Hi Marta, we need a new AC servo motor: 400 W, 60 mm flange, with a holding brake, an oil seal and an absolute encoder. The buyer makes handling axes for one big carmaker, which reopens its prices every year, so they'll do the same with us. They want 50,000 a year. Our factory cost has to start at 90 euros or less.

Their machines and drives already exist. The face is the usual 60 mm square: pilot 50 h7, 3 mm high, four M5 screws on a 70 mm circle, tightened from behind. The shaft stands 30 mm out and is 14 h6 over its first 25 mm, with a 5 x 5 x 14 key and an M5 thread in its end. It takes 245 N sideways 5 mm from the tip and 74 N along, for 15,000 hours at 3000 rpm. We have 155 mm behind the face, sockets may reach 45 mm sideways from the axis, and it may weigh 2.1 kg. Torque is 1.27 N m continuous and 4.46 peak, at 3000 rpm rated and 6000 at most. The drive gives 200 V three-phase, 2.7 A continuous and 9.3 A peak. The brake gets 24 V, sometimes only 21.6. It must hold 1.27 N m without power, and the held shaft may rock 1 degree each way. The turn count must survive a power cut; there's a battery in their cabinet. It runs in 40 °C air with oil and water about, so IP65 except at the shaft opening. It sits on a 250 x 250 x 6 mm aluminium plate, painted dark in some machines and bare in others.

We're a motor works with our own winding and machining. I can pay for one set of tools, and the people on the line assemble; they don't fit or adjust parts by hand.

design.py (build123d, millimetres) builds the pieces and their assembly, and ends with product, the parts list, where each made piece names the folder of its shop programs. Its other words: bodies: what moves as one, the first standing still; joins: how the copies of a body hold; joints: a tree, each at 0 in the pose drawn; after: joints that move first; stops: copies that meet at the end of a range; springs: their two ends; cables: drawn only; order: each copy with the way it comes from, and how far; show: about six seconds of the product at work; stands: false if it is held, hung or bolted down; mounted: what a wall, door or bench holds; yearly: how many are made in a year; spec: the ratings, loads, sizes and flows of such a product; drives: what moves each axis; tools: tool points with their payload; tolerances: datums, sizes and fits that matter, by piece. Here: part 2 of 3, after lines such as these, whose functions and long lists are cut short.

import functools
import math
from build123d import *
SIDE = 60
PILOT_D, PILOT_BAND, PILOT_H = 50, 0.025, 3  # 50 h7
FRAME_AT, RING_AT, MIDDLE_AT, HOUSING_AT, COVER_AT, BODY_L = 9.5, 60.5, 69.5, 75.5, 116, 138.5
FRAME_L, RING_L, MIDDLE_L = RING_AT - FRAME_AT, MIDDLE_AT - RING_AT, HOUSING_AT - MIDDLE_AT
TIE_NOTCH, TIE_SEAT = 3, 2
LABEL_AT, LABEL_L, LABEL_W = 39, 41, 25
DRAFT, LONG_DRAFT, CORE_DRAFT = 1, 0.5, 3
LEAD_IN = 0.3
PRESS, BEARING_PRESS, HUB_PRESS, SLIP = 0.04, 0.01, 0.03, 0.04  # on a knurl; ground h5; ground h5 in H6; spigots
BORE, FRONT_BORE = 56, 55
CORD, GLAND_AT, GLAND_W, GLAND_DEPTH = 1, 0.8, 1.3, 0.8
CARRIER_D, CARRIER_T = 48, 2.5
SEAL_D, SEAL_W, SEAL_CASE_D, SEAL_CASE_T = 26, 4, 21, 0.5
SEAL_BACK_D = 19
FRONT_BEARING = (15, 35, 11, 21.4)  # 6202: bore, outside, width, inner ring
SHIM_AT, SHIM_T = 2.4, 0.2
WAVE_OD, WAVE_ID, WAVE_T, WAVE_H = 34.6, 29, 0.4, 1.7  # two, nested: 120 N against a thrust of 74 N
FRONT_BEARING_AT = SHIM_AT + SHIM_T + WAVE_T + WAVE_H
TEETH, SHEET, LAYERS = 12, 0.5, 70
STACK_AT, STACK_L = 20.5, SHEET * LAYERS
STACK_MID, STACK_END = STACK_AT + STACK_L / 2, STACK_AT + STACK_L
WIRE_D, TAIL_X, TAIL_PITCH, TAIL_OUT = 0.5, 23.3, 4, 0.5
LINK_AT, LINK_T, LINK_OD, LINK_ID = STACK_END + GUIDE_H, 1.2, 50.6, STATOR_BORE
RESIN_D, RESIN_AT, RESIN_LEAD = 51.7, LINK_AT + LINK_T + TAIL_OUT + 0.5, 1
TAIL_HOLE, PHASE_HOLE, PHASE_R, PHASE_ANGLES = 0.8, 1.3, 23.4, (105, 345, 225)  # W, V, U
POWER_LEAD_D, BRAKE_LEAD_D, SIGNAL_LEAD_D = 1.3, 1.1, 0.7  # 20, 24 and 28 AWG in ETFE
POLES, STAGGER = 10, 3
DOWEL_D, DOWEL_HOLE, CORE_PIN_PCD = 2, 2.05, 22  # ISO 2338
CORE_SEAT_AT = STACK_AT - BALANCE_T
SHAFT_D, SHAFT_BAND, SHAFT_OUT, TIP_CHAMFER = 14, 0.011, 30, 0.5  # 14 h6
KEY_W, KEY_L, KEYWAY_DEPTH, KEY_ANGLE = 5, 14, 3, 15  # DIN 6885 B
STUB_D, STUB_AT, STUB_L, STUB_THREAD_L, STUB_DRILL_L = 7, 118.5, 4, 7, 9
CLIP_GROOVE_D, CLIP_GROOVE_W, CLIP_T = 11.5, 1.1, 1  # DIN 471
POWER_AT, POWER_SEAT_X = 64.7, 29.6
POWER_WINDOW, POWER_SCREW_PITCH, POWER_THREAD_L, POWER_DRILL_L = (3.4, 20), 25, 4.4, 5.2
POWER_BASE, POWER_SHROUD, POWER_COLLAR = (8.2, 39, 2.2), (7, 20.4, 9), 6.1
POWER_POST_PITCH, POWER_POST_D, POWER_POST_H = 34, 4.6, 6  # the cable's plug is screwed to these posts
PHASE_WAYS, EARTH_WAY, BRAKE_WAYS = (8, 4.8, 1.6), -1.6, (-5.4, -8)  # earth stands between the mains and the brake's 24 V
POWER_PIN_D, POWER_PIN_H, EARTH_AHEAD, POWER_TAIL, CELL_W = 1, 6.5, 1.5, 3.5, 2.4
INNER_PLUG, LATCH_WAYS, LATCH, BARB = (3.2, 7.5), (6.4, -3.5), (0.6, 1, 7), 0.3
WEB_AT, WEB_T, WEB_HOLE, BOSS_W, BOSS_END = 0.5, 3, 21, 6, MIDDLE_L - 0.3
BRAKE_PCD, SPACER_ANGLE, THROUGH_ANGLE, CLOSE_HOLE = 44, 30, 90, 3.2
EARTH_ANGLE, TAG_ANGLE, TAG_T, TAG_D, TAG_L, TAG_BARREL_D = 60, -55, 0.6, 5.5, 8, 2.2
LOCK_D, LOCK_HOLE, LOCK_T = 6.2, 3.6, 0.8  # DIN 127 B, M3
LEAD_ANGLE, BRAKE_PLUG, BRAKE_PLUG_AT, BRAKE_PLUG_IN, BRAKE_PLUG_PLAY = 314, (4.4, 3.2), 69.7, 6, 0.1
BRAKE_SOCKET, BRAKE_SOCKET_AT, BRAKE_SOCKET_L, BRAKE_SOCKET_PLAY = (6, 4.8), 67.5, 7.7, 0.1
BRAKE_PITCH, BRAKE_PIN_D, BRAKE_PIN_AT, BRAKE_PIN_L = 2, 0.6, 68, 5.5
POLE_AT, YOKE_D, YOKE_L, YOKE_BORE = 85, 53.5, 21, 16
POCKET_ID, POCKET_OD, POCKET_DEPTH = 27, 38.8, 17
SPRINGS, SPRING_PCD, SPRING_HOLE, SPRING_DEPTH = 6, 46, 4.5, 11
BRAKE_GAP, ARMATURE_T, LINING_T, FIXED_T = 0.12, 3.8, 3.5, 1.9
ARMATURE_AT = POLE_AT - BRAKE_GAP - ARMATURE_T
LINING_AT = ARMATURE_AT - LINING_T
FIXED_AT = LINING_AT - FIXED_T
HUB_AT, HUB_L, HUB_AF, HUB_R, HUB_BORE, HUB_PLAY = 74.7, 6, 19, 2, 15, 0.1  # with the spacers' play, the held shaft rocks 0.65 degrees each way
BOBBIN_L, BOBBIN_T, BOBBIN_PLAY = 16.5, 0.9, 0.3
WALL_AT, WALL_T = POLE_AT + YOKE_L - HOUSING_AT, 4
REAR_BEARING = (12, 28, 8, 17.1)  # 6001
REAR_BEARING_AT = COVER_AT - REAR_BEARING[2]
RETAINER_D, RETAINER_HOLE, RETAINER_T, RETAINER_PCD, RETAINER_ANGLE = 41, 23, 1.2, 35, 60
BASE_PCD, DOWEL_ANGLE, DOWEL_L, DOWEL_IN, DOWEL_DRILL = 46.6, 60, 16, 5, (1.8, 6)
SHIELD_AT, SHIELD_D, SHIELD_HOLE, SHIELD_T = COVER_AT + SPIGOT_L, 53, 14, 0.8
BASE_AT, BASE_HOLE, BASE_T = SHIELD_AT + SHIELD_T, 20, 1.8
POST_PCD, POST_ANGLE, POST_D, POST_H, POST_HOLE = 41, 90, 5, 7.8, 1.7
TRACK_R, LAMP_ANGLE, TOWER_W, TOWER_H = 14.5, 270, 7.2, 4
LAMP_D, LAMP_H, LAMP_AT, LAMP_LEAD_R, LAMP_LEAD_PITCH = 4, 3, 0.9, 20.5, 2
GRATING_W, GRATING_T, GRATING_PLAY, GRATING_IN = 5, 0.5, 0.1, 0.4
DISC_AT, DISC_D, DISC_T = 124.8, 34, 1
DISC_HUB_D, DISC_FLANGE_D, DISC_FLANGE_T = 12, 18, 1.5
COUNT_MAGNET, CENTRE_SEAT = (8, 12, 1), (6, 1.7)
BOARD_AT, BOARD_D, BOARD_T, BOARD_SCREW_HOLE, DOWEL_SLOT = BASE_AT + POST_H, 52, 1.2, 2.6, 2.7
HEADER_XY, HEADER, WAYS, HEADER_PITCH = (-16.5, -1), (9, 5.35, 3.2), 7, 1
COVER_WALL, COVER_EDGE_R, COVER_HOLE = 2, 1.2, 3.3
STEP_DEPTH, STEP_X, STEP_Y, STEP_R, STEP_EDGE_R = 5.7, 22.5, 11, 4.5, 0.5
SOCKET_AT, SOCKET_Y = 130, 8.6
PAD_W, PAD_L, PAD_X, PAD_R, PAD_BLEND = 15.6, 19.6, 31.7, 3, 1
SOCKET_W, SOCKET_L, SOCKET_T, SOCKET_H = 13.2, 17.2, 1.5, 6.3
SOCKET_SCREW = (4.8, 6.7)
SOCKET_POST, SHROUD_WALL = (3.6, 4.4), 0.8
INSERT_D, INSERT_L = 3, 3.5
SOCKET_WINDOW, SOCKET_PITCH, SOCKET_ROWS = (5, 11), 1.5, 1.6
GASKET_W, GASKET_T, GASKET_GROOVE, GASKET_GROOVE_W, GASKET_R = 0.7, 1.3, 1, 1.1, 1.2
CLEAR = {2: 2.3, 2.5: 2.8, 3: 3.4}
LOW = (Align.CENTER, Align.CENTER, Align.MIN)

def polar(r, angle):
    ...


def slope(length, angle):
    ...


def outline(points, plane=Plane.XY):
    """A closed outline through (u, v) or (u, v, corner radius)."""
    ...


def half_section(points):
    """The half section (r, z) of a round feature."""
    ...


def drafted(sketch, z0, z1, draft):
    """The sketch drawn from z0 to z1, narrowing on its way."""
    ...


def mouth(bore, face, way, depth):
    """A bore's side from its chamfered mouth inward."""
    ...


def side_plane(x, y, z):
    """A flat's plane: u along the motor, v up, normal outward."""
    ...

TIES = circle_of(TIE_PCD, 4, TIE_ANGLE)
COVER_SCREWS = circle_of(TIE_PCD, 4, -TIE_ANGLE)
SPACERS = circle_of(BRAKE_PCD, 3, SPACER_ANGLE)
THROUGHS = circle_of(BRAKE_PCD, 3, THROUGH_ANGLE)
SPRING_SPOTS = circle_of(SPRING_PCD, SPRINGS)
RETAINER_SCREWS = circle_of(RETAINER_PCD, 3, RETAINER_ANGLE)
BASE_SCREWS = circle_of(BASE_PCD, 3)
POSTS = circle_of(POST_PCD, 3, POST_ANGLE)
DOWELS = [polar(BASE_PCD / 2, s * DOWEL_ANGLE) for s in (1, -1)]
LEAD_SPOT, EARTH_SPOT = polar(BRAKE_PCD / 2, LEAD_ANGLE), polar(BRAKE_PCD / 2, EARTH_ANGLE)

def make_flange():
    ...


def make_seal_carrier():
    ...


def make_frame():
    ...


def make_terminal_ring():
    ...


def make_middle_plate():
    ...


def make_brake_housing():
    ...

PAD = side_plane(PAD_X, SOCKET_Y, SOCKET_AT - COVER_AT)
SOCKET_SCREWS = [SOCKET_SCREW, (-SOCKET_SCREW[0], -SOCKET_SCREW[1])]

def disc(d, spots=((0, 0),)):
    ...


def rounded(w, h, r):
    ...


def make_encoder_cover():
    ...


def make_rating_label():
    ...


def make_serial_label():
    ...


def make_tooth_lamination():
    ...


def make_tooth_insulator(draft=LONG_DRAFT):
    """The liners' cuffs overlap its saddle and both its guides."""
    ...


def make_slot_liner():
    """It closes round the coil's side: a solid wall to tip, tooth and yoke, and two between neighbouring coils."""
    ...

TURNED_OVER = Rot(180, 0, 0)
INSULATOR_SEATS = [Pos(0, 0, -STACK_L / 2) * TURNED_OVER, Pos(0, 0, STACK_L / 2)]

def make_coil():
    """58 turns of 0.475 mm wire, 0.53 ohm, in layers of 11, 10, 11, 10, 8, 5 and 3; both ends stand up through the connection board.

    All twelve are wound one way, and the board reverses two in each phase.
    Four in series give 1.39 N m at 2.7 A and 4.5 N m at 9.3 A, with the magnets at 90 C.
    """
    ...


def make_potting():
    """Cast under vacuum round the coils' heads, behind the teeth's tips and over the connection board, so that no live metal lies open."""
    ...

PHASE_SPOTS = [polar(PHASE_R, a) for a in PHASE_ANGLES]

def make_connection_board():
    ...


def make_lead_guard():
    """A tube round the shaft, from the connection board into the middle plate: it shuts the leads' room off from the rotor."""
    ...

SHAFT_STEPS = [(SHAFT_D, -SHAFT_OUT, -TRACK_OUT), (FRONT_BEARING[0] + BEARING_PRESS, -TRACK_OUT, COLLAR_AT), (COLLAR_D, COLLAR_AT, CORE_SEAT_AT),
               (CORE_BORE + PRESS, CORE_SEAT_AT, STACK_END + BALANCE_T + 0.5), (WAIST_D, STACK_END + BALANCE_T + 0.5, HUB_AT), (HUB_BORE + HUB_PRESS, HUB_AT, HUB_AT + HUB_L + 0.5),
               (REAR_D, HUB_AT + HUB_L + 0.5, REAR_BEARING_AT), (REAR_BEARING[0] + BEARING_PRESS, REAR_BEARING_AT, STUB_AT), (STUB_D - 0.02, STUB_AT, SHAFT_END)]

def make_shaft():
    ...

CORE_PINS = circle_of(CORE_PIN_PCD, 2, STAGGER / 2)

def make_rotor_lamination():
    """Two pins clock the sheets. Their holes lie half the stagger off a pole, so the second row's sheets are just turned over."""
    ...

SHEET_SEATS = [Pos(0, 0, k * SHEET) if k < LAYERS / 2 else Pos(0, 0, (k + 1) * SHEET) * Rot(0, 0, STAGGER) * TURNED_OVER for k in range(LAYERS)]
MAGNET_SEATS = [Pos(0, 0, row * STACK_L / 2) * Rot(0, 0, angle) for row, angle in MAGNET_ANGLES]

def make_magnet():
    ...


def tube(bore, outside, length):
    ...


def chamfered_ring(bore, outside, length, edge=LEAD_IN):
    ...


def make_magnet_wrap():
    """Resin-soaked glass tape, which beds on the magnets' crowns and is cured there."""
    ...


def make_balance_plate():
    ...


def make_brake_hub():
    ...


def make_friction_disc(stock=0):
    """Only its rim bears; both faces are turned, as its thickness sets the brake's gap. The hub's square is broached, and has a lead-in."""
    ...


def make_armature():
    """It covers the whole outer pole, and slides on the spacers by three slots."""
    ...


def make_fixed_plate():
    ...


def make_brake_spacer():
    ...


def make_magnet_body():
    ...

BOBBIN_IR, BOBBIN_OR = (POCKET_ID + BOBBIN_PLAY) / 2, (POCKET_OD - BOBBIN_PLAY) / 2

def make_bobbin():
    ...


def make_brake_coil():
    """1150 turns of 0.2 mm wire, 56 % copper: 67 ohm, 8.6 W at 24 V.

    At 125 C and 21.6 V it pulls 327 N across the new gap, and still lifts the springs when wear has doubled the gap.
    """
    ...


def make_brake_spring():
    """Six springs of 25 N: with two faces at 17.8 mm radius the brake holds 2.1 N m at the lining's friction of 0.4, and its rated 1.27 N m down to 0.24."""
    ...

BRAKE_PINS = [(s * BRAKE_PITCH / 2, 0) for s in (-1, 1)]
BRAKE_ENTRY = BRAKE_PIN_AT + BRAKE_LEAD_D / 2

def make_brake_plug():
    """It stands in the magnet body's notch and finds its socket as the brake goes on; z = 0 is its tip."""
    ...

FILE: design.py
def make_brake_socket():
    """It snaps into the middle plate's web, and its leads come in from the side; z = 0 is its foot."""
    (length, width), web, floor = BRAKE_SOCKET, MIDDLE_AT + WEB_AT - BRAKE_SOCKET_AT, BRAKE_PLUG_AT - 0.2 - BRAKE_SOCKET_AT
    room = [side + 2 * BRAKE_PLUG_PLAY for side in BRAKE_PLUG]
    with BuildPart() as socket:
        extrude(rounded(length, width, 1), amount=BRAKE_SOCKET_L)
        with Locations((0, 0, web - 0.8)):
            Box(length - 2, width + 2, 0.8, align=LOW)
        for s in (1, -1):  # barbs
            barb = [(s * width / 2, web + WEB_T), (s * (width / 2 + BARB + BRAKE_SOCKET_PLAY), web + WEB_T), (s * width / 2, web + WEB_T + 1.5)]
            extrude(outline(barb, Plane.YZ), amount=0.8, both=True)
        with BuildSketch(Plane.XY.offset(floor)):
            RectangleRounded(*room, 0.7)
        extrude(amount=BRAKE_SOCKET_L, mode=Mode.SUBTRACT)
        add(drafted(rounded(*[side + 2 * LEAD_IN for side in room], 0.7 + LEAD_IN), BRAKE_SOCKET_L, BRAKE_SOCKET_L - LEAD_IN, 45), mode=Mode.SUBTRACT)
        with Locations(*[(x, y, BRAKE_PIN_AT - BRAKE_SOCKET_AT) for x, y in BRAKE_PINS]):
            Cylinder(BRAKE_PIN_D / 2, floor, align=LOW, mode=Mode.SUBTRACT)
        with Locations(*[Location((x, y, BRAKE_ENTRY - BRAKE_SOCKET_AT), (90, 0, 0)) for x, y in BRAKE_PINS]):
            Cylinder(BRAKE_LEAD_D / 2 + 0.05, width, align=LOW, mode=Mode.SUBTRACT)
    return socket.part


def washer_plate(outside, hole, thickness, spots):
    with BuildPart() as plate:
        with BuildSketch():
            Circle(outside / 2)
            Circle(hole / 2, mode=Mode.SUBTRACT)
            with Locations(*spots):
                Circle(CLEAR[2.5] / 2, mode=Mode.SUBTRACT)
        extrude(amount=thickness)
    return plate.part


def make_bearing_retainer():
    return washer_plate(RETAINER_D, RETAINER_HOLE, RETAINER_T, RETAINER_SCREWS)


# ---------------------------------------------------------------- Encoder
def make_shield():
    with BuildPart() as shield:
        add(washer_plate(SHIELD_D, SHIELD_HOLE, SHIELD_T, BASE_SCREWS))
        with Locations(*DOWELS):
            Hole(CLEAR[2] / 2)
    return shield.part


def dowel_holes():
    """A hole for one dowel, and a slot in line with it for the other."""
    with BuildSketch() as sketch:
        with Locations(DOWELS[1]):
            Circle(DOWEL_HOLE / 2)
        with Locations(DOWELS[0]):
            SlotOverall(DOWEL_SLOT, DOWEL_HOLE, rotation=90)
    return sketch.sketch


LAMP_SPOT = polar(TRACK_R, LAMP_ANGLE)
LAMP_LEADS = [(Rot(0, 0, LAMP_ANGLE) * Pos(LAMP_LEAD_R, s * LAMP_LEAD_PITCH / 2)).position for s in (-1, 1)]


def make_encoder_base():
    with BuildPart() as base:
        add(washer_plate(SHIELD_D, BASE_HOLE, BASE_T, BASE_SCREWS))
        add(drafted(disc(POST_D, POSTS), BASE_T, POST_H, DRAFT))  # the board's posts
        add(drafted(disc(POST_HOLE, POSTS), POST_H, BASE_T - 0.5, LONG_DRAFT), mode=Mode.SUBTRACT)
        extrude(dowel_holes(), amount=BASE_T, mode=Mode.SUBTRACT)
        with Locations(LAMP_SPOT):  # the lamp's tower, with the grating's pocket
            add(drafted(rounded(TOWER_W, TOWER_W, 1), BASE_T, TOWER_H + GRATING_IN, DRAFT))
            add(drafted(disc(LAMP_D + 0.2), TOWER_H, LAMP_AT, DRAFT), mode=Mode.SUBTRACT)
            with Locations((0, 0, TOWER_H)):
                Box(GRATING_W + GRATING_PLAY, GRATING_W + GRATING_PLAY, GRATING_IN, align=LOW, mode=Mode.SUBTRACT)
        with Locations((0, 0, BASE_T)):
            with PolarLocations(TRACK_R + TOWER_W / 2, 1, LAMP_ANGLE):
                Box(TOWER_W, LAMP_LEAD_PITCH + 1, TOWER_H, align=LOW, mode=Mode.SUBTRACT)
    return base.part


DISC_SEAT = DISC_AT - STUB_AT
DISC_HUB_L = DISC_SEAT + DISC_T + COUNT_MAGNET[2]
CENTRE_SCREW_SEAT = DISC_HUB_L - CENTRE_SEAT[1]


def disc_hub_outside():
    neck, under = (COUNT_MAGNET[0] - 0.05) / 2, DISC_SEAT - DISC_FLANGE_T
    return [(DISC_HUB_D / 2, 0), (DISC_HUB_D / 2, under), (DISC_FLANGE_D / 2, under), (DISC_FLANGE_D / 2, DISC_SEAT), (neck, DISC_SEAT), (neck, DISC_HUB_L - LEAD_IN), (neck - LEAD_IN, DISC_HUB_L)]


def make_disc_hub():
    with BuildPart() as hub:
        revolve(half_section([*disc_hub_outside(), (CENTRE_SEAT[0] / 2, DISC_HUB_L), (CENTRE_SEAT[0] / 2, CENTRE_SCREW_SEAT), (CLEAR[3] / 2, CENTRE_SCREW_SEAT),
                              (CLEAR[3] / 2, STUB_L + 0.5), *mouth(STUB_D, 0, 1, STUB_L + 0.5)[::-1]]), Axis.Z)
    return hub.part


def make_code_disc():
    return tube(COUNT_MAGNET[0], DISC_D, DISC_T)


def make_grating():
    with BuildPart() as grating:
        Box(GRATING_W, GRATING_W, GRATING_T, align=LOW)
    return grating.part


def make_lamp():
    """An infrared diode under a lens; its leads run out past the disc's rim and up into the board."""
    out, rise, top = LAMP_LEAD_R - TRACK_R, BASE_T - LAMP_AT + 0.5, POST_H - LAMP_AT + BOARD_T + TAIL_OUT
    with BuildPart() as lamp:
        Cylinder(LAMP_D / 2, LAMP_H, align=LOW)
        fillet(lamp.edges().group_by(Axis.Z)[-1], 1.3)
        for y in (LAMP_LEAD_PITCH / 2, -LAMP_LEAD_PITCH / 2):
            with BuildLine() as lead:
                FilletPolyline((0, y, rise), (out, y, rise), (out, y, top), radius=1)
            with BuildSketch(Plane((0, y, rise), z_dir=(1, 0, 0))):
                Circle(WIRE_D / 2)
            sweep(path=lead.line)
    return lamp.part


def make_encoder_board():
    """It has no middle hole, and so shuts all that turns off from the leads."""
    with BuildPart() as board:
        with BuildSketch():
            Circle(BOARD_D / 2)
            add(dowel_holes(), mode=Mode.SUBTRACT)
            with Locations(*POSTS):
                Circle(BOARD_SCREW_HOLE / 2, mode=Mode.SUBTRACT)
            with Locations(*LAMP_LEADS):
                Circle(TAIL_HOLE / 2, mode=Mode.SUBTRACT)
        extrude(amount=BOARD_T)
    return board.part


PLUG, PLUG_IN, CONTACT_T, CONTACT_TIP = (8, 5.5, 2.2), 3.8, 0.3, 1.2
PLUG_BACK = HEADER[1] / 2 - PLUG_IN + PLUG[1]
CONTACTS = [(HEADER_PITCH * (WAYS // 2 - k), 0) for k in range(WAYS)]


@functools.cache
def make_header_contact():
    """A blade that reaches into the plug, with a foot on the board."""
    back, t, low = -HEADER[1] / 2, CONTACT_T, (HEADER[2] - CONTACT_T) / 2
    with BuildPart() as contact:
        extrude(outline([(CONTACT_TIP, low), (CONTACT_TIP, low + t), (back, low + t), (back, t), (back - 0.7, t), (back - 0.7, 0), (back + t, 0), (back + t, low)], Plane.YZ), amount=t / 2, both=True)
    return contact.part


def make_board_header():
    """Molex Pico-Clasp, seven ways; its mouth faces +y."""
    with BuildPart() as header:
        Box(*HEADER, align=LOW)
        with Locations((0, PLUG_BACK - PLUG[1] / 2, HEADER[2] / 2)):
            Box(*PLUG, mode=Mode.SUBTRACT)
        with Locations(*CONTACTS):
            add(make_header_contact(), mode=Mode.SUBTRACT)
    return header.part


def make_harness_plug():
    with BuildPart() as plug:
        with Locations((0, PLUG_BACK - PLUG[1] / 2, HEADER[2] / 2)):
            Box(*PLUG)
        with Locations((0, PLUG_BACK - 0.5, HEADER[2] / 2)):
            Box(HEADER[0], 1, PLUG[2])  # finger grip
        with Locations(*CONTACTS):
            add(make_header_contact(), mode=Mode.SUBTRACT)
            with Locations(Location((0, CONTACT_TIP, HEADER[2] / 2), (-90, 0, 0))):
                Cylinder(SIGNAL_LEAD_D / 2 + 0.05, PLUG[1], align=LOW, mode=Mode.SUBTRACT)
    return plug.part


# ---------------------------------------------------------------- Sockets; z = 0 is the face that they are screwed to
SOCKET_INSERTS = [(-SOCKET_SCREW[0], SOCKET_SCREW[1]), (SOCKET_SCREW[0], -SOCKET_SCREW[1])]
SOCKET_PINS = [(-0.6 + SOCKET_ROWS * (k % 2 - 0.5), SOCKET_PITCH * (k - WAYS // 2)) for k in range(WAYS)]
POWER_WAYS = (*PHASE_WAYS, *BRAKE_WAYS)
POWER_POSTS = [(0, s * POWER_POST_PITCH / 2) for s in (1, -1)]
SOCKET_TAIL = 2.5


def gasket_band(window, width):
    """A band round the window, along the middle of the gasket's groove."""
    outer, inner = (GASKET_GROOVE_W + width) / 2, (GASKET_GROOVE_W - width) / 2
    with BuildSketch() as band:
        RectangleRounded(window[0] + 2 * outer, window[1] + 2 * outer, GASKET_R + outer)
        RectangleRounded(window[0] + 2 * inner, window[1] + 2 * inner, GASKET_R + inner, mode=Mode.SUBTRACT)
    return band.sketch


def gasket(window):
    with BuildPart() as seal:
        with Locations((0, 0, GASKET_GROOVE - GASKET_T)):
            add(extrude(gasket_band(window, GASKET_W), amount=GASKET_T, mode=Mode.PRIVATE))
    return seal.part


def make_encoder_socket():
    u, v = SOCKET_W / 2, SOCKET_L / 2
    post_u, post_v, wall = u - SOCKET_POST[0], v - SOCKET_POST[1], SHROUD_WALL
    with BuildPart() as socket:
        extrude(rounded(SOCKET_W, SOCKET_L, 1.8), amount=SOCKET_T)
        extrude(outline([(-u, v, 1.8), (post_u, v, 0.5), (post_u, -post_v, 0.5), (u, -post_v, 0.5), (u, -v, 1.8), (-2.4, -v, 0.5), (-2.4, -post_v, 1), (-u, -post_v, 0.5)]), amount=SOCKET_H)
        extrude(outline([(-post_u + 0.2, v - wall), (post_u - wall, v - wall), (post_u - wall, wall - v), (wall - 2.4, wall - v), (wall - 2.4, wall - post_v), (wall - u, wall - post_v),
                         (wall - u, post_v + 0.4), (-post_u + 0.2, post_v + 0.4)], Plane.XY.offset(SOCKET_T)), amount=SOCKET_H, dir=(0, 0, 1), mode=Mode.SUBTRACT)
        with Locations(*[(a, b, SOCKET_T) for a, b in SOCKET_SCREWS]):
            Hole(CLEAR[2] / 2)
            Cylinder(2.1, SOCKET_H, align=LOW, mode=Mode.SUBTRACT)
        with Locations(*[(a, b, SOCKET_H) for a, b in SOCKET_INSERTS]):
            Hole(INSERT_D / 2, INSERT_L)
        with Locations(*SOCKET_PINS):
            Hole(0.25)
        extrude(gasket_band(SOCKET_WINDOW, GASKET_GROOVE_W), amount=GASKET_GROOVE, mode=Mode.SUBTRACT)
    return socket.part


def latch(way, play=0):
    """A barbed tongue on the power socket's collar; it keys and holds an inner plug."""
    (t, width, length), back = LATCH, 0.3 - INNER_PLUG[0] / 2
    face, end = back + t + play, -POWER_COLLAR - length
    with BuildPart() as tongue:
        section = [(back - 10 * play, -POWER_COLLAR), (face, -POWER_COLLAR), (face, end + 1.5 + play), (face + BARB + play, end + 1.5 + play), (face, end - play), (back - 10 * play, end - play)]
        extrude(outline(section, Plane.XZ.offset(-way)), amount=width / 2 + play, both=True)
    return tongue.part


def make_power_socket():
    """Its pins go right through: each mains pin in a cell of its own outside, and bare tails for two plugs inside."""
    (w, length, t), (sw, sl, h) = POWER_BASE, POWER_SHROUD
    with BuildPart() as socket:
        extrude(rounded(w, length, 2), amount=t)
        extrude(rounded(sw, sl, 1.5), amount=h)
        extrude(disc(POWER_POST_D, POWER_POSTS), amount=POWER_POST_H)
        with BuildSketch(Plane.XY.offset(t)):
            with Locations(*[(0, v) for v in (*PHASE_WAYS, EARTH_WAY)]):
                RectangleRounded(sw - 2, CELL_W, 0.5)
            with Locations((0, sum(BRAKE_WAYS) / 2)):
                RectangleRounded(sw - 2, BRAKE_WAYS[0] - BRAKE_WAYS[1] + CELL_W, 0.5)
        extrude(amount=h, mode=Mode.SUBTRACT)
        with BuildSketch():  # the collar lines the window
            SlotOverall(POWER_WINDOW[1] - 0.2, POWER_WINDOW[0] - 0.2, rotation=90)
        extrude(amount=-POWER_COLLAR)
        for way in LATCH_WAYS:
            add(latch(way))
        with GridLocations(0, POWER_SCREW_PITCH, 1, 2):
            Hole(CLEAR[2] / 2)
        with Locations(*[(u, v, POWER_POST_H) for u, v in POWER_POSTS]):
            Hole(INSERT_D / 2, INSERT_L)
        with Locations(*[(0, v) for v in (*POWER_WAYS, EARTH_WAY)]):
            Hole(POWER_PIN_D / 2)
        extrude(gasket_band(POWER_WINDOW, GASKET_GROOVE_W), amount=GASKET_GROOVE, mode=Mode.SUBTRACT)
    return socket.part


def inner_plug(ways, key):
    """A crimp housing for three leads."""
    thick, length = INNER_PLUG
    with BuildPart() as plug:
        with BuildSketch(Plane.XY.offset(-POWER_COLLAR)):
            with Locations((0, (ways[0] + ways[-1]) / 2)):
                RectangleRounded(thick, ways[0] - ways[-1] + thick - 0.2, 0.5)
        extrude(amount=-length)
        with Locations(*[(0, v, -POWER_COLLAR - length) for v in ways]):
            Cylinder(POWER_PIN_D / 2, length, align=LOW, mode=Mode.SUBTRACT)
            Cylinder(POWER_LEAD_D / 2 + 0.1, length - POWER_TAIL, align=LOW, mode=Mode.SUBTRACT)
        add(latch(key, 0.05), mode=Mode.SUBTRACT)
    return plug.part


def pin(d, tail, height):
    with BuildPart() as contact:
        with Locations((0, 0, -tail)):
            Cylinder(d / 2, tail + height, align=LOW)
        chamfer(contact.edges().filter_by(GeomType.CIRCLE), d / 4)
    return contact.part


def make_earth_tag():
    with BuildPart() as tag:
        with BuildSketch():
            Circle(TAG_D / 2)
            Rectangle(TAG_L, TAG_BARREL_D, align=(Align.MIN, Align.CENTER))
            Circle(CLOSE_HOLE / 2, mode=Mode.SUBTRACT)
        extrude(amount=TAG_T)
        with BuildSketch(Plane.YZ.offset(TAG_L / 2)):
            with Locations((0, TAG_BARREL_D / 2 + 0.1)):
                Circle(TAG_BARREL_D / 2)
        extrude(amount=TAG_L / 2)
    return tag.part


# ---------------------------------------------------------------- Standard parts
def cap_screw(length):
    """ISO 4762 M3."""
    with BuildPart() as screw:
        revolve(half_section([(0, -length), (1.15, -length), (1.5, 0.35 - length), (1.5, 0), (2.75, 0), (2.75, 2.7), (2.5, 3), (0, 3)]), Axis.Z)
        with BuildSketch(Plane.XY.offset(3)):
            RegularPolygon(2.5 / 2, 6, major_radius=False)
        extrude(amount=-1.6, mode=Mode.SUBTRACT)
    return screw.part


def button_screw(d, length):
    """ISO 7380."""
    head, height, key = {2.5: (4.7, 1.4, 1.5), 3: (5.7, 1.65, 2)}[d]
    with BuildPart() as screw:
        with BuildSketch(Plane.XZ):
            with BuildLine():
                Polyline((0.22 * head, height), (0, height), (0, -length), (0.38 * d, -length), (d / 2, 0.12 * d - length), (d / 2, 0), (head / 2, 0), (head / 2, 0.15 * height))
                RadiusArc((head / 2, 0.15 * height), (0.22 * head, height), -0.6 * head)
            make_face()
        revolve(axis=Axis.Z)
        with BuildSketch(Plane.XY.offset(height)):
            RegularPolygon(key / 2, 6, major_radius=False)
        extrude(amount=-0.6 * height, mode=Mode.SUBTRACT)
    return screw.part


def pan_screw(d, length, head, height, point=0.12):
    """ISO 7045, or with a long point a tapping screw."""
    with BuildPart() as screw:
        revolve(half_section([(0, -length), (d / 2 - min(point, 0.4) * d, -length), (d / 2, point * d - length), (d / 2, 0), (head / 2, 0), (head / 2, height, 0.55 * height), (0, height)]), Axis.Z)
        with BuildSketch(Plane.XY.offset(height)):
            Rectangle(0.5 * head, 0.12 * head)
            Rectangle(0.12 * head, 0.5 * head)
        extrude(amount=-0.6 * height, mode=Mode.SUBTRACT)
    return screw.part


def bearing_inner(size):
    return chamfered_ring(size[0], size[3], size[2])


def bearing_outer(size):
    """The outer ring, with the balls' room and both seals."""
    bore, outside, width, inner = size
    a, b, land, e = inner / 2 + 0.1, outside / 2, outside / 2 - (inner - bore) / 2, LEAD_IN
    with BuildPart() as ring:
        revolve(half_section([(a, e), (land, e), (land, 0), (b - e, 0), (b, e), (b, width - e), (b - e, width), (land, width), (land, width - e), (a, width - e)]), Axis.Z)
    return ring.part


def make_wave_washer():
    wave = (WAVE_H - WAVE_T) / 2
    edges = [Edge.make_spline([(*polar(d / 2, a), wave + wave * math.cos(math.radians(3 * a))) for a in range(0, 360, 10)], periodic=True) for d in (WAVE_ID, WAVE_OD)]
    with BuildPart() as washer:
        extrude(Face.make_surface_from_curves(*edges), amount=WAVE_T, dir=(0, 0, 1))
    return washer.part


def make_circlip():
    """DIN 471, 12 x 1."""
    inner, lug, back, gap, wide, eye = CLIP_GROOVE_D / 2, 3.3, 1.8, 3.3, 3.4, 1.7
    across = (gap + wide) / 2
    with BuildPart() as clip:
        with BuildSketch() as flat:
            with Locations((0, 0.2 * back)):
                Circle(inner + 0.8 * back)
            with Locations((-across, -0.6 * inner), (across, -0.6 * inner)):
                Rectangle(wide, inner + lug, align=(Align.CENTER, Align.MAX))
            Circle(inner + lug, mode=Mode.INTERSECT)
            Circle(inner, mode=Mode.SUBTRACT)
            Rectangle(gap, inner + 2 * lug, align=(Align.CENTER, Align.MAX), mode=Mode.SUBTRACT)
            fillet(flat.vertices(), 0.15 * back)
            down = math.sqrt((inner + lug - eye) ** 2 - across**2)
            with Locations((-across, -down), (across, -down)):
                Circle(eye / 2, mode=Mode.SUBTRACT)
        extrude(amount=CLIP_T)
    return clip.part


def make_key():
    with BuildPart() as key:
        Box(KEY_W, KEY_W, KEY_L, align=(Align.MIN, Align.CENTER, Align.MIN))
        chamfer(key.edges().filter_by(Axis.Z), 0.25)
    return key.part


def o_ring(bore):
    """As it lies stretched on the floor of its groove."""
    with BuildPart() as ring:
        Torus(bore / 2 - GLAND_DEPTH + CORD / 2, CORD / 2)
    return ring.part


def dowel(length):
    """ISO 2338."""
    with BuildPart() as rod:
        Cylinder(DOWEL_D / 2, length, align=LOW)
        chamfer(rod.edges().filter_by(GeomType.CIRCLE), 0.2)
    return rod.part


def make_lock_washer():
    with BuildPart() as washer:
        add(tube(LOCK_HOLE, LOCK_D, LOCK_T))
        with Locations(Location((LOCK_D / 2, 0, LOCK_T / 2), (30, 0, 0))):  # the split
            Box(LOCK_D / 2, 0.25, 4 * LOCK_T, mode=Mode.SUBTRACT)
    return washer.part


def make_seal_case():
    """A closed case: its back carries the lip, and its cap is the bright ring in the seal carrier."""
    r, t, back = SEAL_D / 2, SEAL_CASE_T, SEAL_BACK_D / 2
    with BuildPart() as case:
        revolve(half_section([(SEAL_CASE_D / 2, 0), (r + PRESS, 0, 0.4), (r + PRESS, SEAL_W, 0.4), (back, SEAL_W), (back, SEAL_W - t), (r - t, SEAL_W - t), (r - t, t), (SEAL_CASE_D / 2, t)]), Axis.Z)
    return case.part


def make_seal_lip():
    """Its open side and steep flank face outward, to the machine's oil; it is greased at assembly."""
    r, out, t, back = FRONT_BEARING[0] / 2, SEAL_D / 2 - SEAL_CASE_T, SEAL_CASE_T, SEAL_W - SEAL_CASE_T
    with BuildPart() as lip:
        revolve(half_section([(r + 1, back), (out, back), (out, t), (out - 0.6, t), (out - 0.6, back - 0.8), (r + 1.6, back - 0.8), (r + 1.4, 0.4), (r + 0.6, 0.4), (r - 0.1, 1.2), (r + 0.7, 2.6)]), Axis.Z)
    return lip.part


# ---------------------------------------------------------------- Assembly
MOTOR = Plane((0, 0, SIDE / 2), x_dir=(0, -1, 0), z_dir=(-1, 0, 0)).location
TOOTH_ANGLES = [k * 360 / TEETH for k in range(TEETH)]
GLAND = GLAND_AT + GLAND_W / 2
WEB_FACE = MIDDLE_AT + WEB_AT
BOBBIN_AT = POLE_AT + POCKET_DEPTH - BOBBIN_L


def at(depth, angle=0, spot=(0, 0)):
    return MOTOR * Pos(spot[0], spot[1], depth) * Rot(0, 0, angle)


def point(x, y, depth):
    return [round(v, 3) for v in (MOTOR * Pos(x, y, depth)).position]


def heading(x, y, z):
    return [-z, -x, y]


SOCKET_SEAT = at(COVER_AT) * PAD.location
POWER_SEAT = MOTOR * side_plane(-POWER_SEAT_X, 0, POWER_AT).location
STRIP_SEAT = MOTOR * side_plane(SIDE / 2 - slope(RING_L / 2, DRAFT), 0, RING_AT + RING_L / 2).location * Rot(0, -DRAFT, 0)
HEADER_SEAT = at(BOARD_AT + BOARD_T, 0, HEADER_XY)

if __name__ == "__main__":
    lamination, rotor_lamination, magnet = make_tooth_lamination(), make_rotor_lamination(), make_magnet()
    insulator, liner, coil = make_tooth_insulator(), make_slot_liner(), make_coil()
    balance_plate, spacer, spring = make_balance_plate(), make_brake_spacer(), make_brake_spring()
    joint_ring, wave_washer, insert = o_ring(BORE), make_wave_washer(), tube(2, INSERT_D, INSERT_L)
    signal_pin, power_pin, brake_pin = pin(0.5, SOCKET_TAIL, SOCKET_H - 1), pin(POWER_PIN_D, POWER_COLLAR + POWER_TAIL, POWER_PIN_H), pin(BRAKE_PIN_D, 0, BRAKE_PIN_L)
    core_pin, encoder_dowel = dowel(STACK_L), dowel(DOWEL_L)
    tie_screw, housing_screw, plate_screw, brake_screw = cap_screw(70), cap_screw(40), button_screw(3, 16), cap_screw(10)
    cover_screw, retainer_screw, base_screw = button_screw(3, 25), button_screw(2.5, 6), button_screw(2.5, 8)
    power_screw, board_screw, socket_screw = pan_screw(2, 6, 4, 1.6), pan_screw(2.2, 6.5, 4.2, 1.8, 0.8), pan_screw(2, 6, 3.8, 1.65, 0.8)
    assembly = Compound(children=[
        at(0) * make_flange(),  # Flange-1
        at(-PILOT_H) * make_seal_carrier(),  # Seal carrier-1
        at(CARRIER_T - PILOT_H) * make_seal_case(),  # Oil seal case-1
        at(CARRIER_T - PILOT_H) * make_seal_lip(),  # Oil seal lip-1
        at(SHIM_AT) * tube(WAVE_ID, FRONT_BEARING[1] - 0.2, SHIM_T),  # Shim-1
        *[at(SHIM_AT + SHIM_T + k * WAVE_T) * wave_washer for k in range(2)],  # Wave washer
        at(FRONT_BEARING_AT) * bearing_outer(FRONT_BEARING),  # Front bearing outer-1
        at(FRONT_BEARING_AT) * bearing_inner(FRONT_BEARING),  # Front bearing inner-1
        at(FRAME_AT + GLAND) * o_ring(FRONT_BORE),  # Flange O-ring-1
        at(FRAME_AT) * make_frame(),  # Frame-1
        *[at(STACK_AT + k * SHEET, a) * lamination for a in TOOTH_ANGLES for k in range(LAYERS)],  # Tooth lamination
        *[at(STACK_MID, a) * seat * insulator for a in TOOTH_ANGLES for seat in INSULATOR_SEATS],  # Tooth insulator
        *[at(STACK_MID, a) * side * liner for a in TOOTH_ANGLES for side in (Location(), TURNED_OVER)],  # Slot liner
        *[at(STACK_MID, a) * coil for a in TOOTH_ANGLES],  # Coil
        at(STACK_MID) * make_potting(),  # Potting-1
        at(LINK_AT) * make_connection_board(),  # Connection board-1
        at(LINK_AT + LINK_T) * make_lead_guard(),  # Lead guard-1
        at(0, KEY_ANGLE) * make_shaft(),  # Shaft-1
        at(TIP_CHAMFER - SHAFT_OUT, KEY_ANGLE) * Pos(SHAFT_D / 2 - KEYWAY_DEPTH, 0) * make_key(),  # Key-1
        *[at(depth) * balance_plate for depth in (CORE_SEAT_AT, STACK_END)],  # Balance plate
        *[at(STACK_AT) * seat * rotor_lamination for seat in SHEET_SEATS],  # Rotor lamination
        *[at(STACK_AT, 0, spot) * core_pin for spot in CORE_PINS],  # Core pin
        *[at(STACK_AT) * seat * magnet for seat in MAGNET_SEATS],  # Magnet
        at(STACK_AT) * make_magnet_wrap(),  # Magnet wrap-1
        at(RING_AT) * make_terminal_ring(),  # Terminal ring-1
        *[at(depth) * joint_ring for depth in (RING_AT - GLAND, MIDDLE_AT - GLAND, HOUSING_AT + GLAND, COVER_AT + GLAND)],  # O-ring
        POWER_SEAT * make_power_socket(),  # Power socket-1
        POWER_SEAT * gasket(POWER_WINDOW),  # Power socket gasket-1
        *[POWER_SEAT * Pos(0, v) * power_pin for v in POWER_WAYS],  # Power pin
        POWER_SEAT * Pos(0, EARTH_WAY) * pin(POWER_PIN_D, POWER_COLLAR + POWER_TAIL, POWER_PIN_H + EARTH_AHEAD),  # Earth pin-1
        *[POWER_SEAT * Pos(u, v, POWER_POST_H - INSERT_L) * insert for u, v in POWER_POSTS],  # Power socket insert
        POWER_SEAT * inner_plug(PHASE_WAYS, LATCH_WAYS[0]),  # Phase plug-1
        POWER_SEAT * inner_plug((EARTH_WAY, *BRAKE_WAYS), LATCH_WAYS[1]),  # Earth and brake plug-1
        *[POWER_SEAT * Pos(0, s * POWER_SCREW_PITCH / 2, POWER_BASE[2]) * power_screw for s in (1, -1)],  # Power socket screw
        at(MIDDLE_AT) * make_middle_plate(),  # Middle plate-1
        at(WEB_FACE, TAG_ANGLE, EARTH_SPOT) * TURNED_OVER * make_earth_tag(),  # Earth tag-1
        at(WEB_FACE - TAG_T - LOCK_T, 0, EARTH_SPOT) * make_lock_washer(),  # Lock washer-1
        at(WEB_FACE - TAG_T - LOCK_T, 0, EARTH_SPOT) * TURNED_OVER * pan_screw(3, 6, 5.6, 2.4),  # Earth screw-1
        at(BRAKE_SOCKET_AT, LEAD_ANGLE, LEAD_SPOT) * make_brake_socket(),  # Brake socket-1
        *[at(BRAKE_PIN_AT, LEAD_ANGLE, LEAD_SPOT) * Pos(x, y) * brake_pin for x, y in BRAKE_PINS],  # Brake pin
        *[at(MIDDLE_AT + TIE_SEAT, 0, spot) * tie_screw for spot in TIES],  # Tie screw
        at(HUB_AT) * make_brake_hub(),  # Brake hub-1
        at(FIXED_AT) * make_fixed_plate(),  # Fixed plate-1
        at(LINING_AT) * make_friction_disc(),  # Friction disc-1
        at(ARMATURE_AT) * make_armature(),  # Armature-1
        *[at(LINING_AT, 0, spot) * spacer for spot in SPACERS],  # Brake spacer
        *[at(FIXED_AT, 0, spot) * TURNED_OVER * plate_screw for spot in SPACERS],  # Fixed plate screw
        *[at(POLE_AT - BRAKE_GAP, 0, spot) * spring for spot in SPRING_SPOTS],  # Brake spring
        at(POLE_AT) * make_magnet_body(),  # Magnet body-1
        at(BOBBIN_AT) * make_bobbin(),  # Bobbin-1
        at(BOBBIN_AT) * make_brake_coil(),  # Brake coil-1
        at(BRAKE_PLUG_AT, LEAD_ANGLE, LEAD_SPOT) * make_brake_plug(),  # Brake plug-1
        at(HOUSING_AT) * make_brake_housing(),  # Brake housing-1
        *[at(HOUSING_AT + WALL_AT + WALL_T, 0, spot) * brake_screw for spot in SPACERS],  # Brake screw
        *[at(HOUSING_AT + WALL_AT + WALL_T, 0, spot) * housing_screw for spot in THROUGHS],  # Housing screw
        at(REAR_BEARING_AT) * bearing_outer(REAR_BEARING),  # Rear bearing outer-1
        at(REAR_BEARING_AT) * bearing_inner(REAR_BEARING),  # Rear bearing inner-1
        at(COVER_AT) * make_circlip(),  # Circlip-1
        at(COVER_AT) * make_bearing_retainer(),  # Bearing retainer-1
        *[at(COVER_AT + RETAINER_T, 0, spot) * retainer_screw for spot in RETAINER_SCREWS],  # Retainer screw
        *[at(SHIELD_AT - DOWEL_IN, 0, spot) * encoder_dowel for spot in DOWELS],  # Encoder dowel
        at(SHIELD_AT) * make_shield(),  # Shield-1
        at(BASE_AT) * make_encoder_base(),  # Encoder base-1
        *[at(BASE_AT + BASE_T, 0, spot) * base_screw for spot in BASE_SCREWS],  # Base screw
        at(BASE_AT + LAMP_AT, LAMP_ANGLE, LAMP_SPOT) * make_lamp(),  # Infrared LED-1
        at(BASE_AT + TOWER_H, 0, LAMP_SPOT) * make_grating(),  # Grating-1
        at(STUB_AT) * make_disc_hub(),  # Disc hub-1
        at(DISC_AT) * make_code_disc(),  # Code disc-1
        at(DISC_AT + DISC_T) * chamfered_ring(*COUNT_MAGNET, 0.2),  # Turn magnet-1
        at(STUB_AT + CENTRE_SCREW_SEAT) * button_screw(3, 8),  # Centre screw-1
        at(BOARD_AT) * make_encoder_board(),  # Encoder board-1
        *[at(BOARD_AT + BOARD_T, 0, spot) * board_screw for spot in POSTS],  # Board screw

        HEADER_SEAT * make_board_header(),  # Board header-1
        *[HEADER_SEAT * Pos(x, y) * make_header_contact() for x, y in CONTACTS],  # Header contact
        HEADER_SEAT * make_harness_plug(),  # Harness plug-1
        at(COVER_AT) * make_encoder_cover(),  # Encoder cover-1
        *[at(BODY_L - STEP_DEPTH, 0, spot) * cover_screw for spot in COVER_SCREWS],  # Cover screw
        SOCKET_SEAT * make_encoder_socket(),  # Encoder socket-1
        SOCKET_SEAT * gasket(SOCKET_WINDOW),  # Encoder socket gasket-1
        *[SOCKET_SEAT * Pos(u, v) * signal_pin for u, v in SOCKET_PINS],  # Signal pin
        *[SOCKET_SEAT * Pos(u, v, SOCKET_H - INSERT_L) * insert for u, v in SOCKET_INSERTS],  # Socket insert
        *[SOCKET_SEAT * Pos(u, v, SOCKET_T) * socket_screw for u, v in SOCKET_SCREWS],  # Encoder socket screw
        Pos(-LABEL_AT, 0, SIDE) * make_rating_label(),  # Rating label-1
        STRIP_SEAT * make_serial_label(),  # Serial label-1
    ])


# ---------------------------------------------------------------- Product
def copies(name, count, first=1):
    return [f"{name}-{k}" for k in range(first, first + count)]


def made(name, material, finish, **more):
    return {name: {"folder": name.lower().replace(" ", "_"), "material": material, "finish": finish, **more}}


def bought(name, what, material=None, finish=None, grams=None, **more):
    given = {"material": material, "finish": finish, "grams": grams}
    return {name: {"bought": what, **{k: v for k, v in given.items() if v}, **more}}


def length_band(r, length, band):
    """A ring's length from face to face, gauged at radius r."""
    return {"datums": [[r, 0, 0]], "features": [{"at": [r, 0, length], "place": band}]}


def put(names, way=None, travel=0, **more):
    return {"put": [names] if isinstance(names, str) else names, **({"from": way, "travel": travel} if way else {}), **more}


FRONT, REAR, NEAR, FAR, ABOVE = [1, 0, 0], [-1, 0, 0], [0, -1, 0], [0, 1, 0], [0, 0, 1]
OIL_SEAL = "rotary shaft seal 15 x 26 x 4, type C, closed steel case and FKM lip, 6000 rpm"
POWER_SOCKET = "power and brake socket, 6 pins, leading earth, screw-locked, 250 V 10 A, IP65"
BOARD_HEADER = "Molex Pico-Clasp header 202396-0707, 7 ways, 105 C"
BRAKE_HEADER = "snap-in panel header, 2 pins at 2 mm, 50 V 2 A, 125 C"
ENCODER_SOCKET = "encoder socket, 7 pins, 30 V 1 A, IP65"
STACKS = [copies("Tooth lamination", LAYERS, 1 + k * LAYERS) for k in range(TEETH)]
CORE = copies("Rotor lamination", LAYERS)
SEAT_POINTS = [[d / 2, 0, (z0 + z1) / 2] for d, z0, z1 in (SHAFT_STEPS[k] for k in (1, 5, 7))]  # front bearing, brake hub, rear bearing
POWER_PARTS = ["Power socket-1", "Power socket gasket-1", *copies("Power pin", len(POWER_WAYS)), "Earth pin-1", *copies("Power socket insert", 2)]
HEADER_PARTS = ["Board header-1", *copies("Header contact", WAYS)]
SOCKET_PARTS = ["Encoder socket-1", "Encoder socket gasket-1", *copies("Signal pin", WAYS), *copies("Socket insert", 2)]


def tooth_steps(k):
    """One tooth is stacked, capped, lined and wound. The liners' flaps stand open for the winding, and are then folded shut."""
    return [put(STACKS[k][0]), *[put(sheet, REAR, 2) for sheet in STACKS[k][1:]],
            put(f"Tooth insulator-{2 * k + 1}", FRONT, 5), put(f"Tooth insulator-{2 * k + 2}", REAR, 5),
            *[put(f"Slot liner-{2 * k + n}", heading(*polar(1, TOOTH_ANGLES[k] + turn), 0), 8) for n, turn in ((1, 90), (2, -90))],
            put(f"Coil-{k + 1}", in_place="wound")]


def lead(d, colour, *stations):
    return {"d": d, "finish": colour + " plastic", "through": [["stator", point(*where), heading(*way)] for where, way in stations]}


def plug_tail(way):
    """From a power pin's tail out of the back of its plug."""
    return [((POWER_COLLAR + length - POWER_SEAT_X, way, POWER_AT), (1, 0, 0)) for length in (POWER_TAIL, INNER_PLUG[1])]


def round_guard(r, angle, depth, turn):
    """A lead's place on its way round the guard."""
    return (*polar(r, angle), depth), (*polar(1, angle + 90 * turn), 0)


def phase_lead(k, colour, approach, *lane):
    """It comes to its pad heading at the angle `approach`, and dives into the resin."""
    (x, y), (u, v), bend = PHASE_SPOTS[k], polar(1, approach), 3.3 * POWER_LEAD_D
    return lead(POWER_LEAD_D, colour, *plug_tail(PHASE_WAYS[k]), *lane, ((x - bend * u, y - bend * v, RESIN_AT + bend), (u, v, 0)),
                *[((x, y, depth), (0, 0, -1)) for depth in (RESIN_AT, LINK_AT + LINK_T)])


LOW_LANE, HIGH_LANE = RESIN_AT + 0.9, WEB_FACE - TAG_BARREL_D / 2
PHASE_LEADS = [phase_lead(0, "blue", 70), phase_lead(1, "white", -30, *[round_guard(12, angle, POWER_AT, -1) for angle in (120, 60)]),
               phase_lead(2, "red", 170, ((-11.5, -2, LOW_LANE), (0.25, -1, 0)), ((-7.2, -11.3, LOW_LANE + 0.8), (0.15, -1, 0.3)))]


def earth_lead():
    x, y = polar(1, TAG_ANGLE)
    end = (EARTH_SPOT[0] + TAG_L * x, EARTH_SPOT[1] + TAG_L * y, HIGH_LANE)
    return lead(POWER_LEAD_D, "green", *plug_tail(EARTH_WAY), *[round_guard(r, angle, HIGH_LANE, 1) for r, angle in ((12, 245), (13, 295), (17, 355))], (end, (-x, -y, 0)))


def brake_spot(k, along, depth):
    """A place by the brake connector's way k, `along` the circle that it stands on."""
    return tuple((Rot(0, 0, LEAD_ANGLE) * Pos(BRAKE_PCD / 2 + BRAKE_PINS[k][0], along, depth)).position)


def brake_lead(k):
    way = (*polar(1, LEAD_ANGLE + 90), 0)
    return lead(BRAKE_LEAD_D, "yellow", *plug_tail(BRAKE_WAYS[k]), round_guard(15 + 2 * k, 252, BRAKE_ENTRY, 1),
                *[(brake_spot(k, along, BRAKE_ENTRY), way) for along in (-BRAKE_SOCKET[1] / 2, -BRAKE_PIN_D / 2)])


def coil_lead(k):
    """From the brake's plug down its notch to the winding."""
    return lead(BRAKE_LEAD_D, "yellow", *[(brake_spot(k, 0, depth), (0, 0, 1)) for depth in (BRAKE_PIN_AT + BRAKE_PIN_L, POLE_AT + BRAKE_PLUG_IN)],
                ((*polar(BOBBIN_OR - 0.2, LEAD_ANGLE), POLE_AT + BRAKE_PLUG_IN + 5 + 3.5 * k), (*polar(-0.6, LEAD_ANGLE), 0.8)))


def signal_lead(k, colour):
    """The loop under the cover's roof lets the cover come off far enough to reach the plug."""
    (u, v), across = SOCKET_PINS[k], HEADER_PITCH * (k - WAYS // 2)
    height, roof = BOARD_AT + BOARD_T + HEADER[2] / 2, BODY_L - COVER_WALL - 2
    return lead(SIGNAL_LEAD_D, colour, *[((x, SOCKET_Y + v, SOCKET_AT - u), (-1, 0, 0)) for x in (PAD_X - SOCKET_TAIL, BOARD_D / 2 - 1)],
                ((13 - across, -2, roof), (0, -1, 0)), ((4, across - 11, roof), (-1, 0, 0)), ((across - 4, 0, roof), (0, 1, 0)), ((-10, 14 + across, roof - 2), (-1, 0, 0)),
                *[((HEADER_XY[0] - across, HEADER_XY[1] + y, height), (0, -1, 0)) for y in (PLUG_BACK, CONTACT_TIP)])


product = {
    "name": "AC servo motor, 400 W, with brake and absolute encoder",
    "yearly": 50000,
    "pieces": {
        **made("Flange", "aluminium A380", "aluminium"),
        **made("Seal carrier", "aluminium 6061-T6", "black paint"),
        **made("Frame", "aluminium 6063-T6", "black paint"),
        **made("Terminal ring", "aluminium A380", "black paint"),
        **made("Middle plate", "aluminium A380", "black paint"),
        **made("Brake housing", "aluminium A380", "black paint"),
        **made("Encoder cover", "PBT-GF30", "black plastic"),
        **made("Rating label", "PET", "white plastic"),
        **made("Serial label", "PET", "white plastic"),
        **made("Tooth lamination", "electrical steel M400-50A", "steel"),
        **made("Tooth insulator", "PPS-GF40", "ivory plastic"),  # for the class F winding; V0 by nature
        **made("Slot liner", "PET", "white plastic"),  # a class F laminate of polyester film and aramid paper
        **made("Connection board", "FR4", "green"),
        **made("Lead guard", "PBT-GF30 V0", "ivory plastic"),
        **made("Shaft", "steel C45", "bright steel"),
        **made("Rotor lamination", "electrical steel M400-50A", "steel"),
        **made("Balance plate", "brass C360", "brass"),
        **made("Brake hub", "sintered steel", "steel"),
        **made("Friction disc", "bakelite", "brown plastic"),  # a moulded phenolic brake lining with aramid fibre, static friction 0.4 or more on steel
        **made("Armature", "steel DC01", "zinc steel"),
        **made("Fixed plate", "steel DC01", "zinc steel"),
        **made("Brake spacer", "free-cutting steel 11SMnPb30", "zinc steel"),
        **made("Brake spring", "spring steel", "steel"),
        **made("Magnet body", "sintered steel", "blackened steel"),
        **made("Bobbin", "PA6-GF30", "ivory plastic"),
        **made("Bearing retainer", "steel DC01", "zinc steel"),
        **made("Shield", "steel DC01", "zinc steel"),
        **made("Encoder base", "PPS-GF40", "black plastic"),
        **made("Disc hub", "aluminium 6061-T6", "aluminium"),
        **made("Encoder board", "FR4", "green"),
        **bought("Coil", "enamelled copper winding wire 0.475 mm, grade 2, class H, 58 turns", "copper", "copper", 9.0),
        **bought("Brake coil", "enamelled copper winding wire 0.2 mm, 1150 turns, 24 V 8.6 W", "copper", "copper", 35),
        **bought("Potting", "filled epoxy potting resin, class F", "epoxy resin", "dark grey plastic", 16),
        **bought("Magnet", "arc magnet NdFeB N48SH, 8.5 x 3.1 x 17.5", "neodymium magnet", "nickel", 2.85),
        **bought("Magnet wrap", "glass banding tape 0.2 mm", "glass fibre tape", "tan plastic", 3.2),
        **bought("Key", "square-ended parallel key DIN6885 B 5 x 5 x 14, steel C45", "steel C45", "bright steel", 2.7),
        **bought("Front bearing outer", "BEARING 6202"), **bought("Front bearing inner", "BEARING 6202"),
        **bought("Rear bearing outer", "BEARING 6001"), **bought("Rear bearing inner", "BEARING 6001"),
        **bought("Wave washer", "wave spring washer for bearing 6202, 34.6 x 29 x 0.4, 60 N", "spring steel", "bright steel", 0.9, flexible=True),
        **bought("Shim", "shim ring 29 x 34.8 x 0.2, steel", "spring steel", "bright steel", 0.5),
        **bought("Circlip", "shaft circlip DIN 471 12 x 1, groove 11.5 x 1.1", "spring steel", "blackened spring steel", 0.5),
        **bought("Oil seal case", OIL_SEAL, "steel DC01", "bright steel", 2.7),
        **bought("Oil seal lip", OIL_SEAL, "rubber FKM", "black rubber", 0.6),
        **bought("Flange O-ring", "ORING 53x1", "rubber FKM"), **bought("O-ring", "ORING 54x1", "rubber FKM"),
        **bought("Code disc", "glass code disc 34 x 8 x 1, chrome tracks", "glass", "clear", 2.1),
        **bought("Grating", "glass index grating 5 x 5 x 0.5", "glass", "clear", 0.03),
        **bought("Infrared LED", "infrared LED 850 nm with lens, 20 mA", "epoxy resin", "clear", 0.1),
        **bought("Turn magnet", "ring magnet 12 x 8 x 1, magnetised across, neodymium N35SH", "neodymium magnet", "nickel", 0.45),
        **bought("Board header", BOARD_HEADER, "PA6", "ivory plastic", 0.15), **bought("Header contact", BOARD_HEADER, "phosphor bronze", "tin", 0.005),
        **bought("Harness plug", "Molex Pico-Clasp plug 501330-0700, 7 ways, 105 C", "PBT-GF30", "white plastic", 0.1),
        **bought("Power socket", POWER_SOCKET, "PBT-GF30 V0", "black plastic", 2.6),
        **bought("Power socket gasket", POWER_SOCKET, "rubber FKM", "black rubber", 0.03),
        **bought("Power pin", POWER_SOCKET, "brass C260", "tin", 0.11), **bought("Earth pin", POWER_SOCKET, "brass C260", "tin", 0.12),
        **bought("Power socket insert", POWER_SOCKET, "brass C360", "nickel", 0.1),
        **bought("Phase plug", "crimp plug with contacts, 3 ways, key A, 250 V 10 A", "PBT-GF30 V0", "white plastic", 0.35),
        **bought("Earth and brake plug", "crimp plug with contacts, 3 ways, key B, 250 V 10 A", "PBT-GF30 V0", "white plastic", 0.35),
        **bought("Brake socket", BRAKE_HEADER, "PA6", "white plastic", 0.15), **bought("Brake pin", BRAKE_HEADER, "brass C260", "tin", 0.013),
        **bought("Brake plug", "blind-mate crimp plug with contacts, 2 ways at 2 mm, 50 V 2 A, 125 C", "PBT-GF30", "white plastic", 0.4),
        **bought("Encoder socket", ENCODER_SOCKET, "PBT-GF30", "black plastic", 0.9),
        **bought("Encoder socket gasket", ENCODER_SOCKET, "rubber NBR", "black rubber", 0.03),
        **bought("Signal pin", ENCODER_SOCKET, "brass C260", "gold", 0.013),
        **bought("Socket insert", ENCODER_SOCKET, "brass C360", "nickel", 0.1),
        **bought("Core pin", "ISO2338 2x35"), **bought("Encoder dowel", "ISO2338 2x16"),
        **bought("Lock washer", "spring lock washer M3, DIN 127 B, 3.1 x 6.2 x 0.8", "zinc steel", "zinc steel", 0.11),
        **bought("Earth tag", "ring terminal 0.5 mm2, M3", "copper", "tin", 0.25),
        **bought("Tie screw", "ISO4762 M3x70"), **bought("Housing screw", "ISO4762 M3x40"),
        **bought("Fixed plate screw", "ISO7380 M3x16"), **bought("Brake screw", "ISO4762 M3x10"), **bought("Centre screw", "ISO7380 M3x8"),
        **bought("Cover screw", "ISO7380 M3x25", finish="blackened steel"),
        **bought("Retainer screw", "ISO7380 M2.5x6"), **bought("Base screw", "ISO7380 M2.5x8"),
        **bought("Power socket screw", "ISO7045 M2x6"), **bought("Earth screw", "ISO7045 M3x6"),
        **bought("Board screw", "TAPPING 2.2x6.5"), **bought("Encoder socket screw", "TAPPING 2x6", finish="blackened steel"),
    },
    "bodies": {
        "stator": ["Flange-1"],
        # the friction disc turns with the hub, and also floats along it by half the brake's gap
        "rotor": ["Shaft-1", "Key-1", *copies("Balance plate", 2), *CORE, *copies("Core pin", 2), *copies("Magnet", 2 * POLES), "Magnet wrap-1", "Front bearing inner-1", "Rear bearing inner-1",
                  "Circlip-1", "Brake hub-1", "Friction disc-1", "Disc hub-1", "Code disc-1", "Turn magnet-1", "Centre screw-1"],
        "armature": ["Armature-1"],
    },
    "joins": [
        *[[a, b, "glue"] for stack in [*STACKS, CORE] for a, b in zip(stack, stack[1:])],  # the strip's bonding varnish, baked
        *[[name, CORE[1], "glue"] for name in copies("Core pin", 2)],
        ["Potting-1", "Frame-1", "glue"],
        *[[f"Coil-{k // 2 + 1}", f"{name}-{k + 1}", "tie"] for name in ("Tooth insulator", "Slot liner") for k in range(2 * TEETH)],
        *[[name, "Connection board-1", "solder"] for name in copies("Coil", TEETH)],
        *[[name, "Potting-1", "glue"] for name in [*copies("Coil", TEETH), "Connection board-1", "Lead guard-1"]],
        ["Lead guard-1", "Connection board-1", "glue"],
        *[[name, "Shaft-1", "press"] for name in [*CORE, *copies("Balance plate", 2), "Front bearing inner-1", "Rear bearing inner-1", "Brake hub-1", "Key-1"]],
        *[[f"Magnet-{k + 1}", f"Balance plate-{k // POLES + 1}", "glue"] for k in range(2 * POLES)],
        *[["Magnet wrap-1", name, "glue"] for name in copies("Magnet", 2 * POLES)],
        ["Phase plug-1", "Power socket-1", "snap"], ["Earth and brake plug-1", "Power socket-1", "snap"], ["Brake socket-1", "Middle plate-1", "snap"],
        ["Circlip-1", "Shaft-1", "snap"], ["Oil seal case-1", "Seal carrier-1", "press"], *[[name, "Brake housing-1", "press"] for name in copies("Encoder dowel", 2)],
        ["Seal carrier-1", "Flange-1", "glue"],  # retaining compound, which also seals the joint
        ["Brake coil-1", "Bobbin-1", "tie"], ["Bobbin-1", "Magnet body-1", "glue"], ["Brake plug-1", "Magnet body-1", "glue"],
        ["Disc hub-1", "Shaft-1", "glue"],  # retaining compound, at any angle: the encoder board stores the angle to the poles
        ["Centre screw-1", "Shaft-1", "glue"],  # thread lock; the other machine screws have it too, but for the earth screw
        ["Code disc-1", "Disc hub-1", "glue"], ["Turn magnet-1", "Disc hub-1", "glue"], ["Grating-1", "Encoder base-1", "glue"], ["Infrared LED-1", "Encoder base-1", "glue"],
        ["Infrared LED-1", "Encoder board-1", "solder"], *[[name, "Encoder board-1", "solder"] for name in HEADER_PARTS],
        ["Harness plug-1", "Board header-1", "press"],  # it is plugged by hand and holds by its inner lock
        ["Rating label-1", "Frame-1", "glue"], ["Serial label-1", "Terminal ring-1", "glue"],
    ],
    "joints": [
        {"name": "brake", "type": "slide", "on": "stator", "moves": "armature", "at": point(0, 0, ARMATURE_AT), "axis": REAR, "range": [0, BRAKE_GAP]},
        {"name": "shaft", "type": "hinge", "on": "stator", "moves": "rotor", "at": point(0, 0, 0), "axis": FRONT, "after": {"brake": BRAKE_GAP}},
    ],
    "stops": [{"joint": "brake", "at": 0, "between": ["Armature-1", "Friction disc-1"]}, {"joint": "brake", "at": BRAKE_GAP, "between": ["Armature-1", "Magnet body-1"]}],
    "springs": [{"copy": f"Brake spring-{k + 1}", "from": ["stator", point(*spot, POLE_AT + SPRING_DEPTH)], "to": ["armature", point(*spot, POLE_AT - BRAKE_GAP)]} for k, spot in enumerate(SPRING_SPOTS)],
    "drives": [{"joint": "shaft", "by": ["Coil-1", "Magnet-1"], "rated": 1.27, "peak": 4.46, "speed": 3000 * 360 / 60, "brake": True}],
    "tools": [{"on": "Shaft-1", "at": point(0, 0, 5 - SHAFT_OUT), "payload_kg": 25}],  # the shaft's rated side load of 245 N, as a mass
    # Supply, all from the drive in its cabinet, which also holds the fuses, the overload trip, the torque-off circuit, and the brake's relay and varistor:
    #   200 V three-phase, 2.7 A rated and 9.3 A peak: power pins 1 to 3, phase plug, 20 AWG leads, connection board, twelve coils in star
    #   earth: earth pin, inner plug, 20 AWG lead, tag, lock washer and screw on the middle plate; the housings' bare joint faces pass it on
    #   24 V, 0.36 A: power pins 4 and 5, inner plug, 24 AWG leads, brake socket in the middle plate, brake plug, brake coil; without it the brake holds
    #   5 V, 0.1 A, the 3.6 V battery of the turn counter, the RS-485 pair and the shield: signal pins 1 to 7, 28 AWG leads, plug on the encoder board
    "cables": [*PHASE_LEADS, earth_lead(), *[way(k) for way in (brake_lead, coil_lead) for k in range(2)],
               *[signal_lead(k, colour) for k, colour in enumerate(("red", "black", "orange", "brown", "blue", "white", "green"))]],
    "order": [
        *[{"group": f"tooth {k + 1}", "steps": tooth_steps(k)} for k in range(TEETH)],
        {"group": "ring of teeth", "steps": [put("@tooth 1"), *[put(f"@tooth {k + 1}", REAR, 50) for k in range(1, TEETH)], put("Connection board-1", REAR, 5)]},
        {"group": "wound frame", "steps": [put("Frame-1"), put("@ring of teeth", REAR, 50), put("Lead guard-1", REAR, 5), put("Potting-1", in_place="poured")]},
        {"group": "core", "steps": [put(CORE[0]), put(CORE[1], REAR, 2), put(copies("Core pin", 2), REAR, 3), *[put(sheet, REAR, STACK_L) for sheet in CORE[2:]]]},
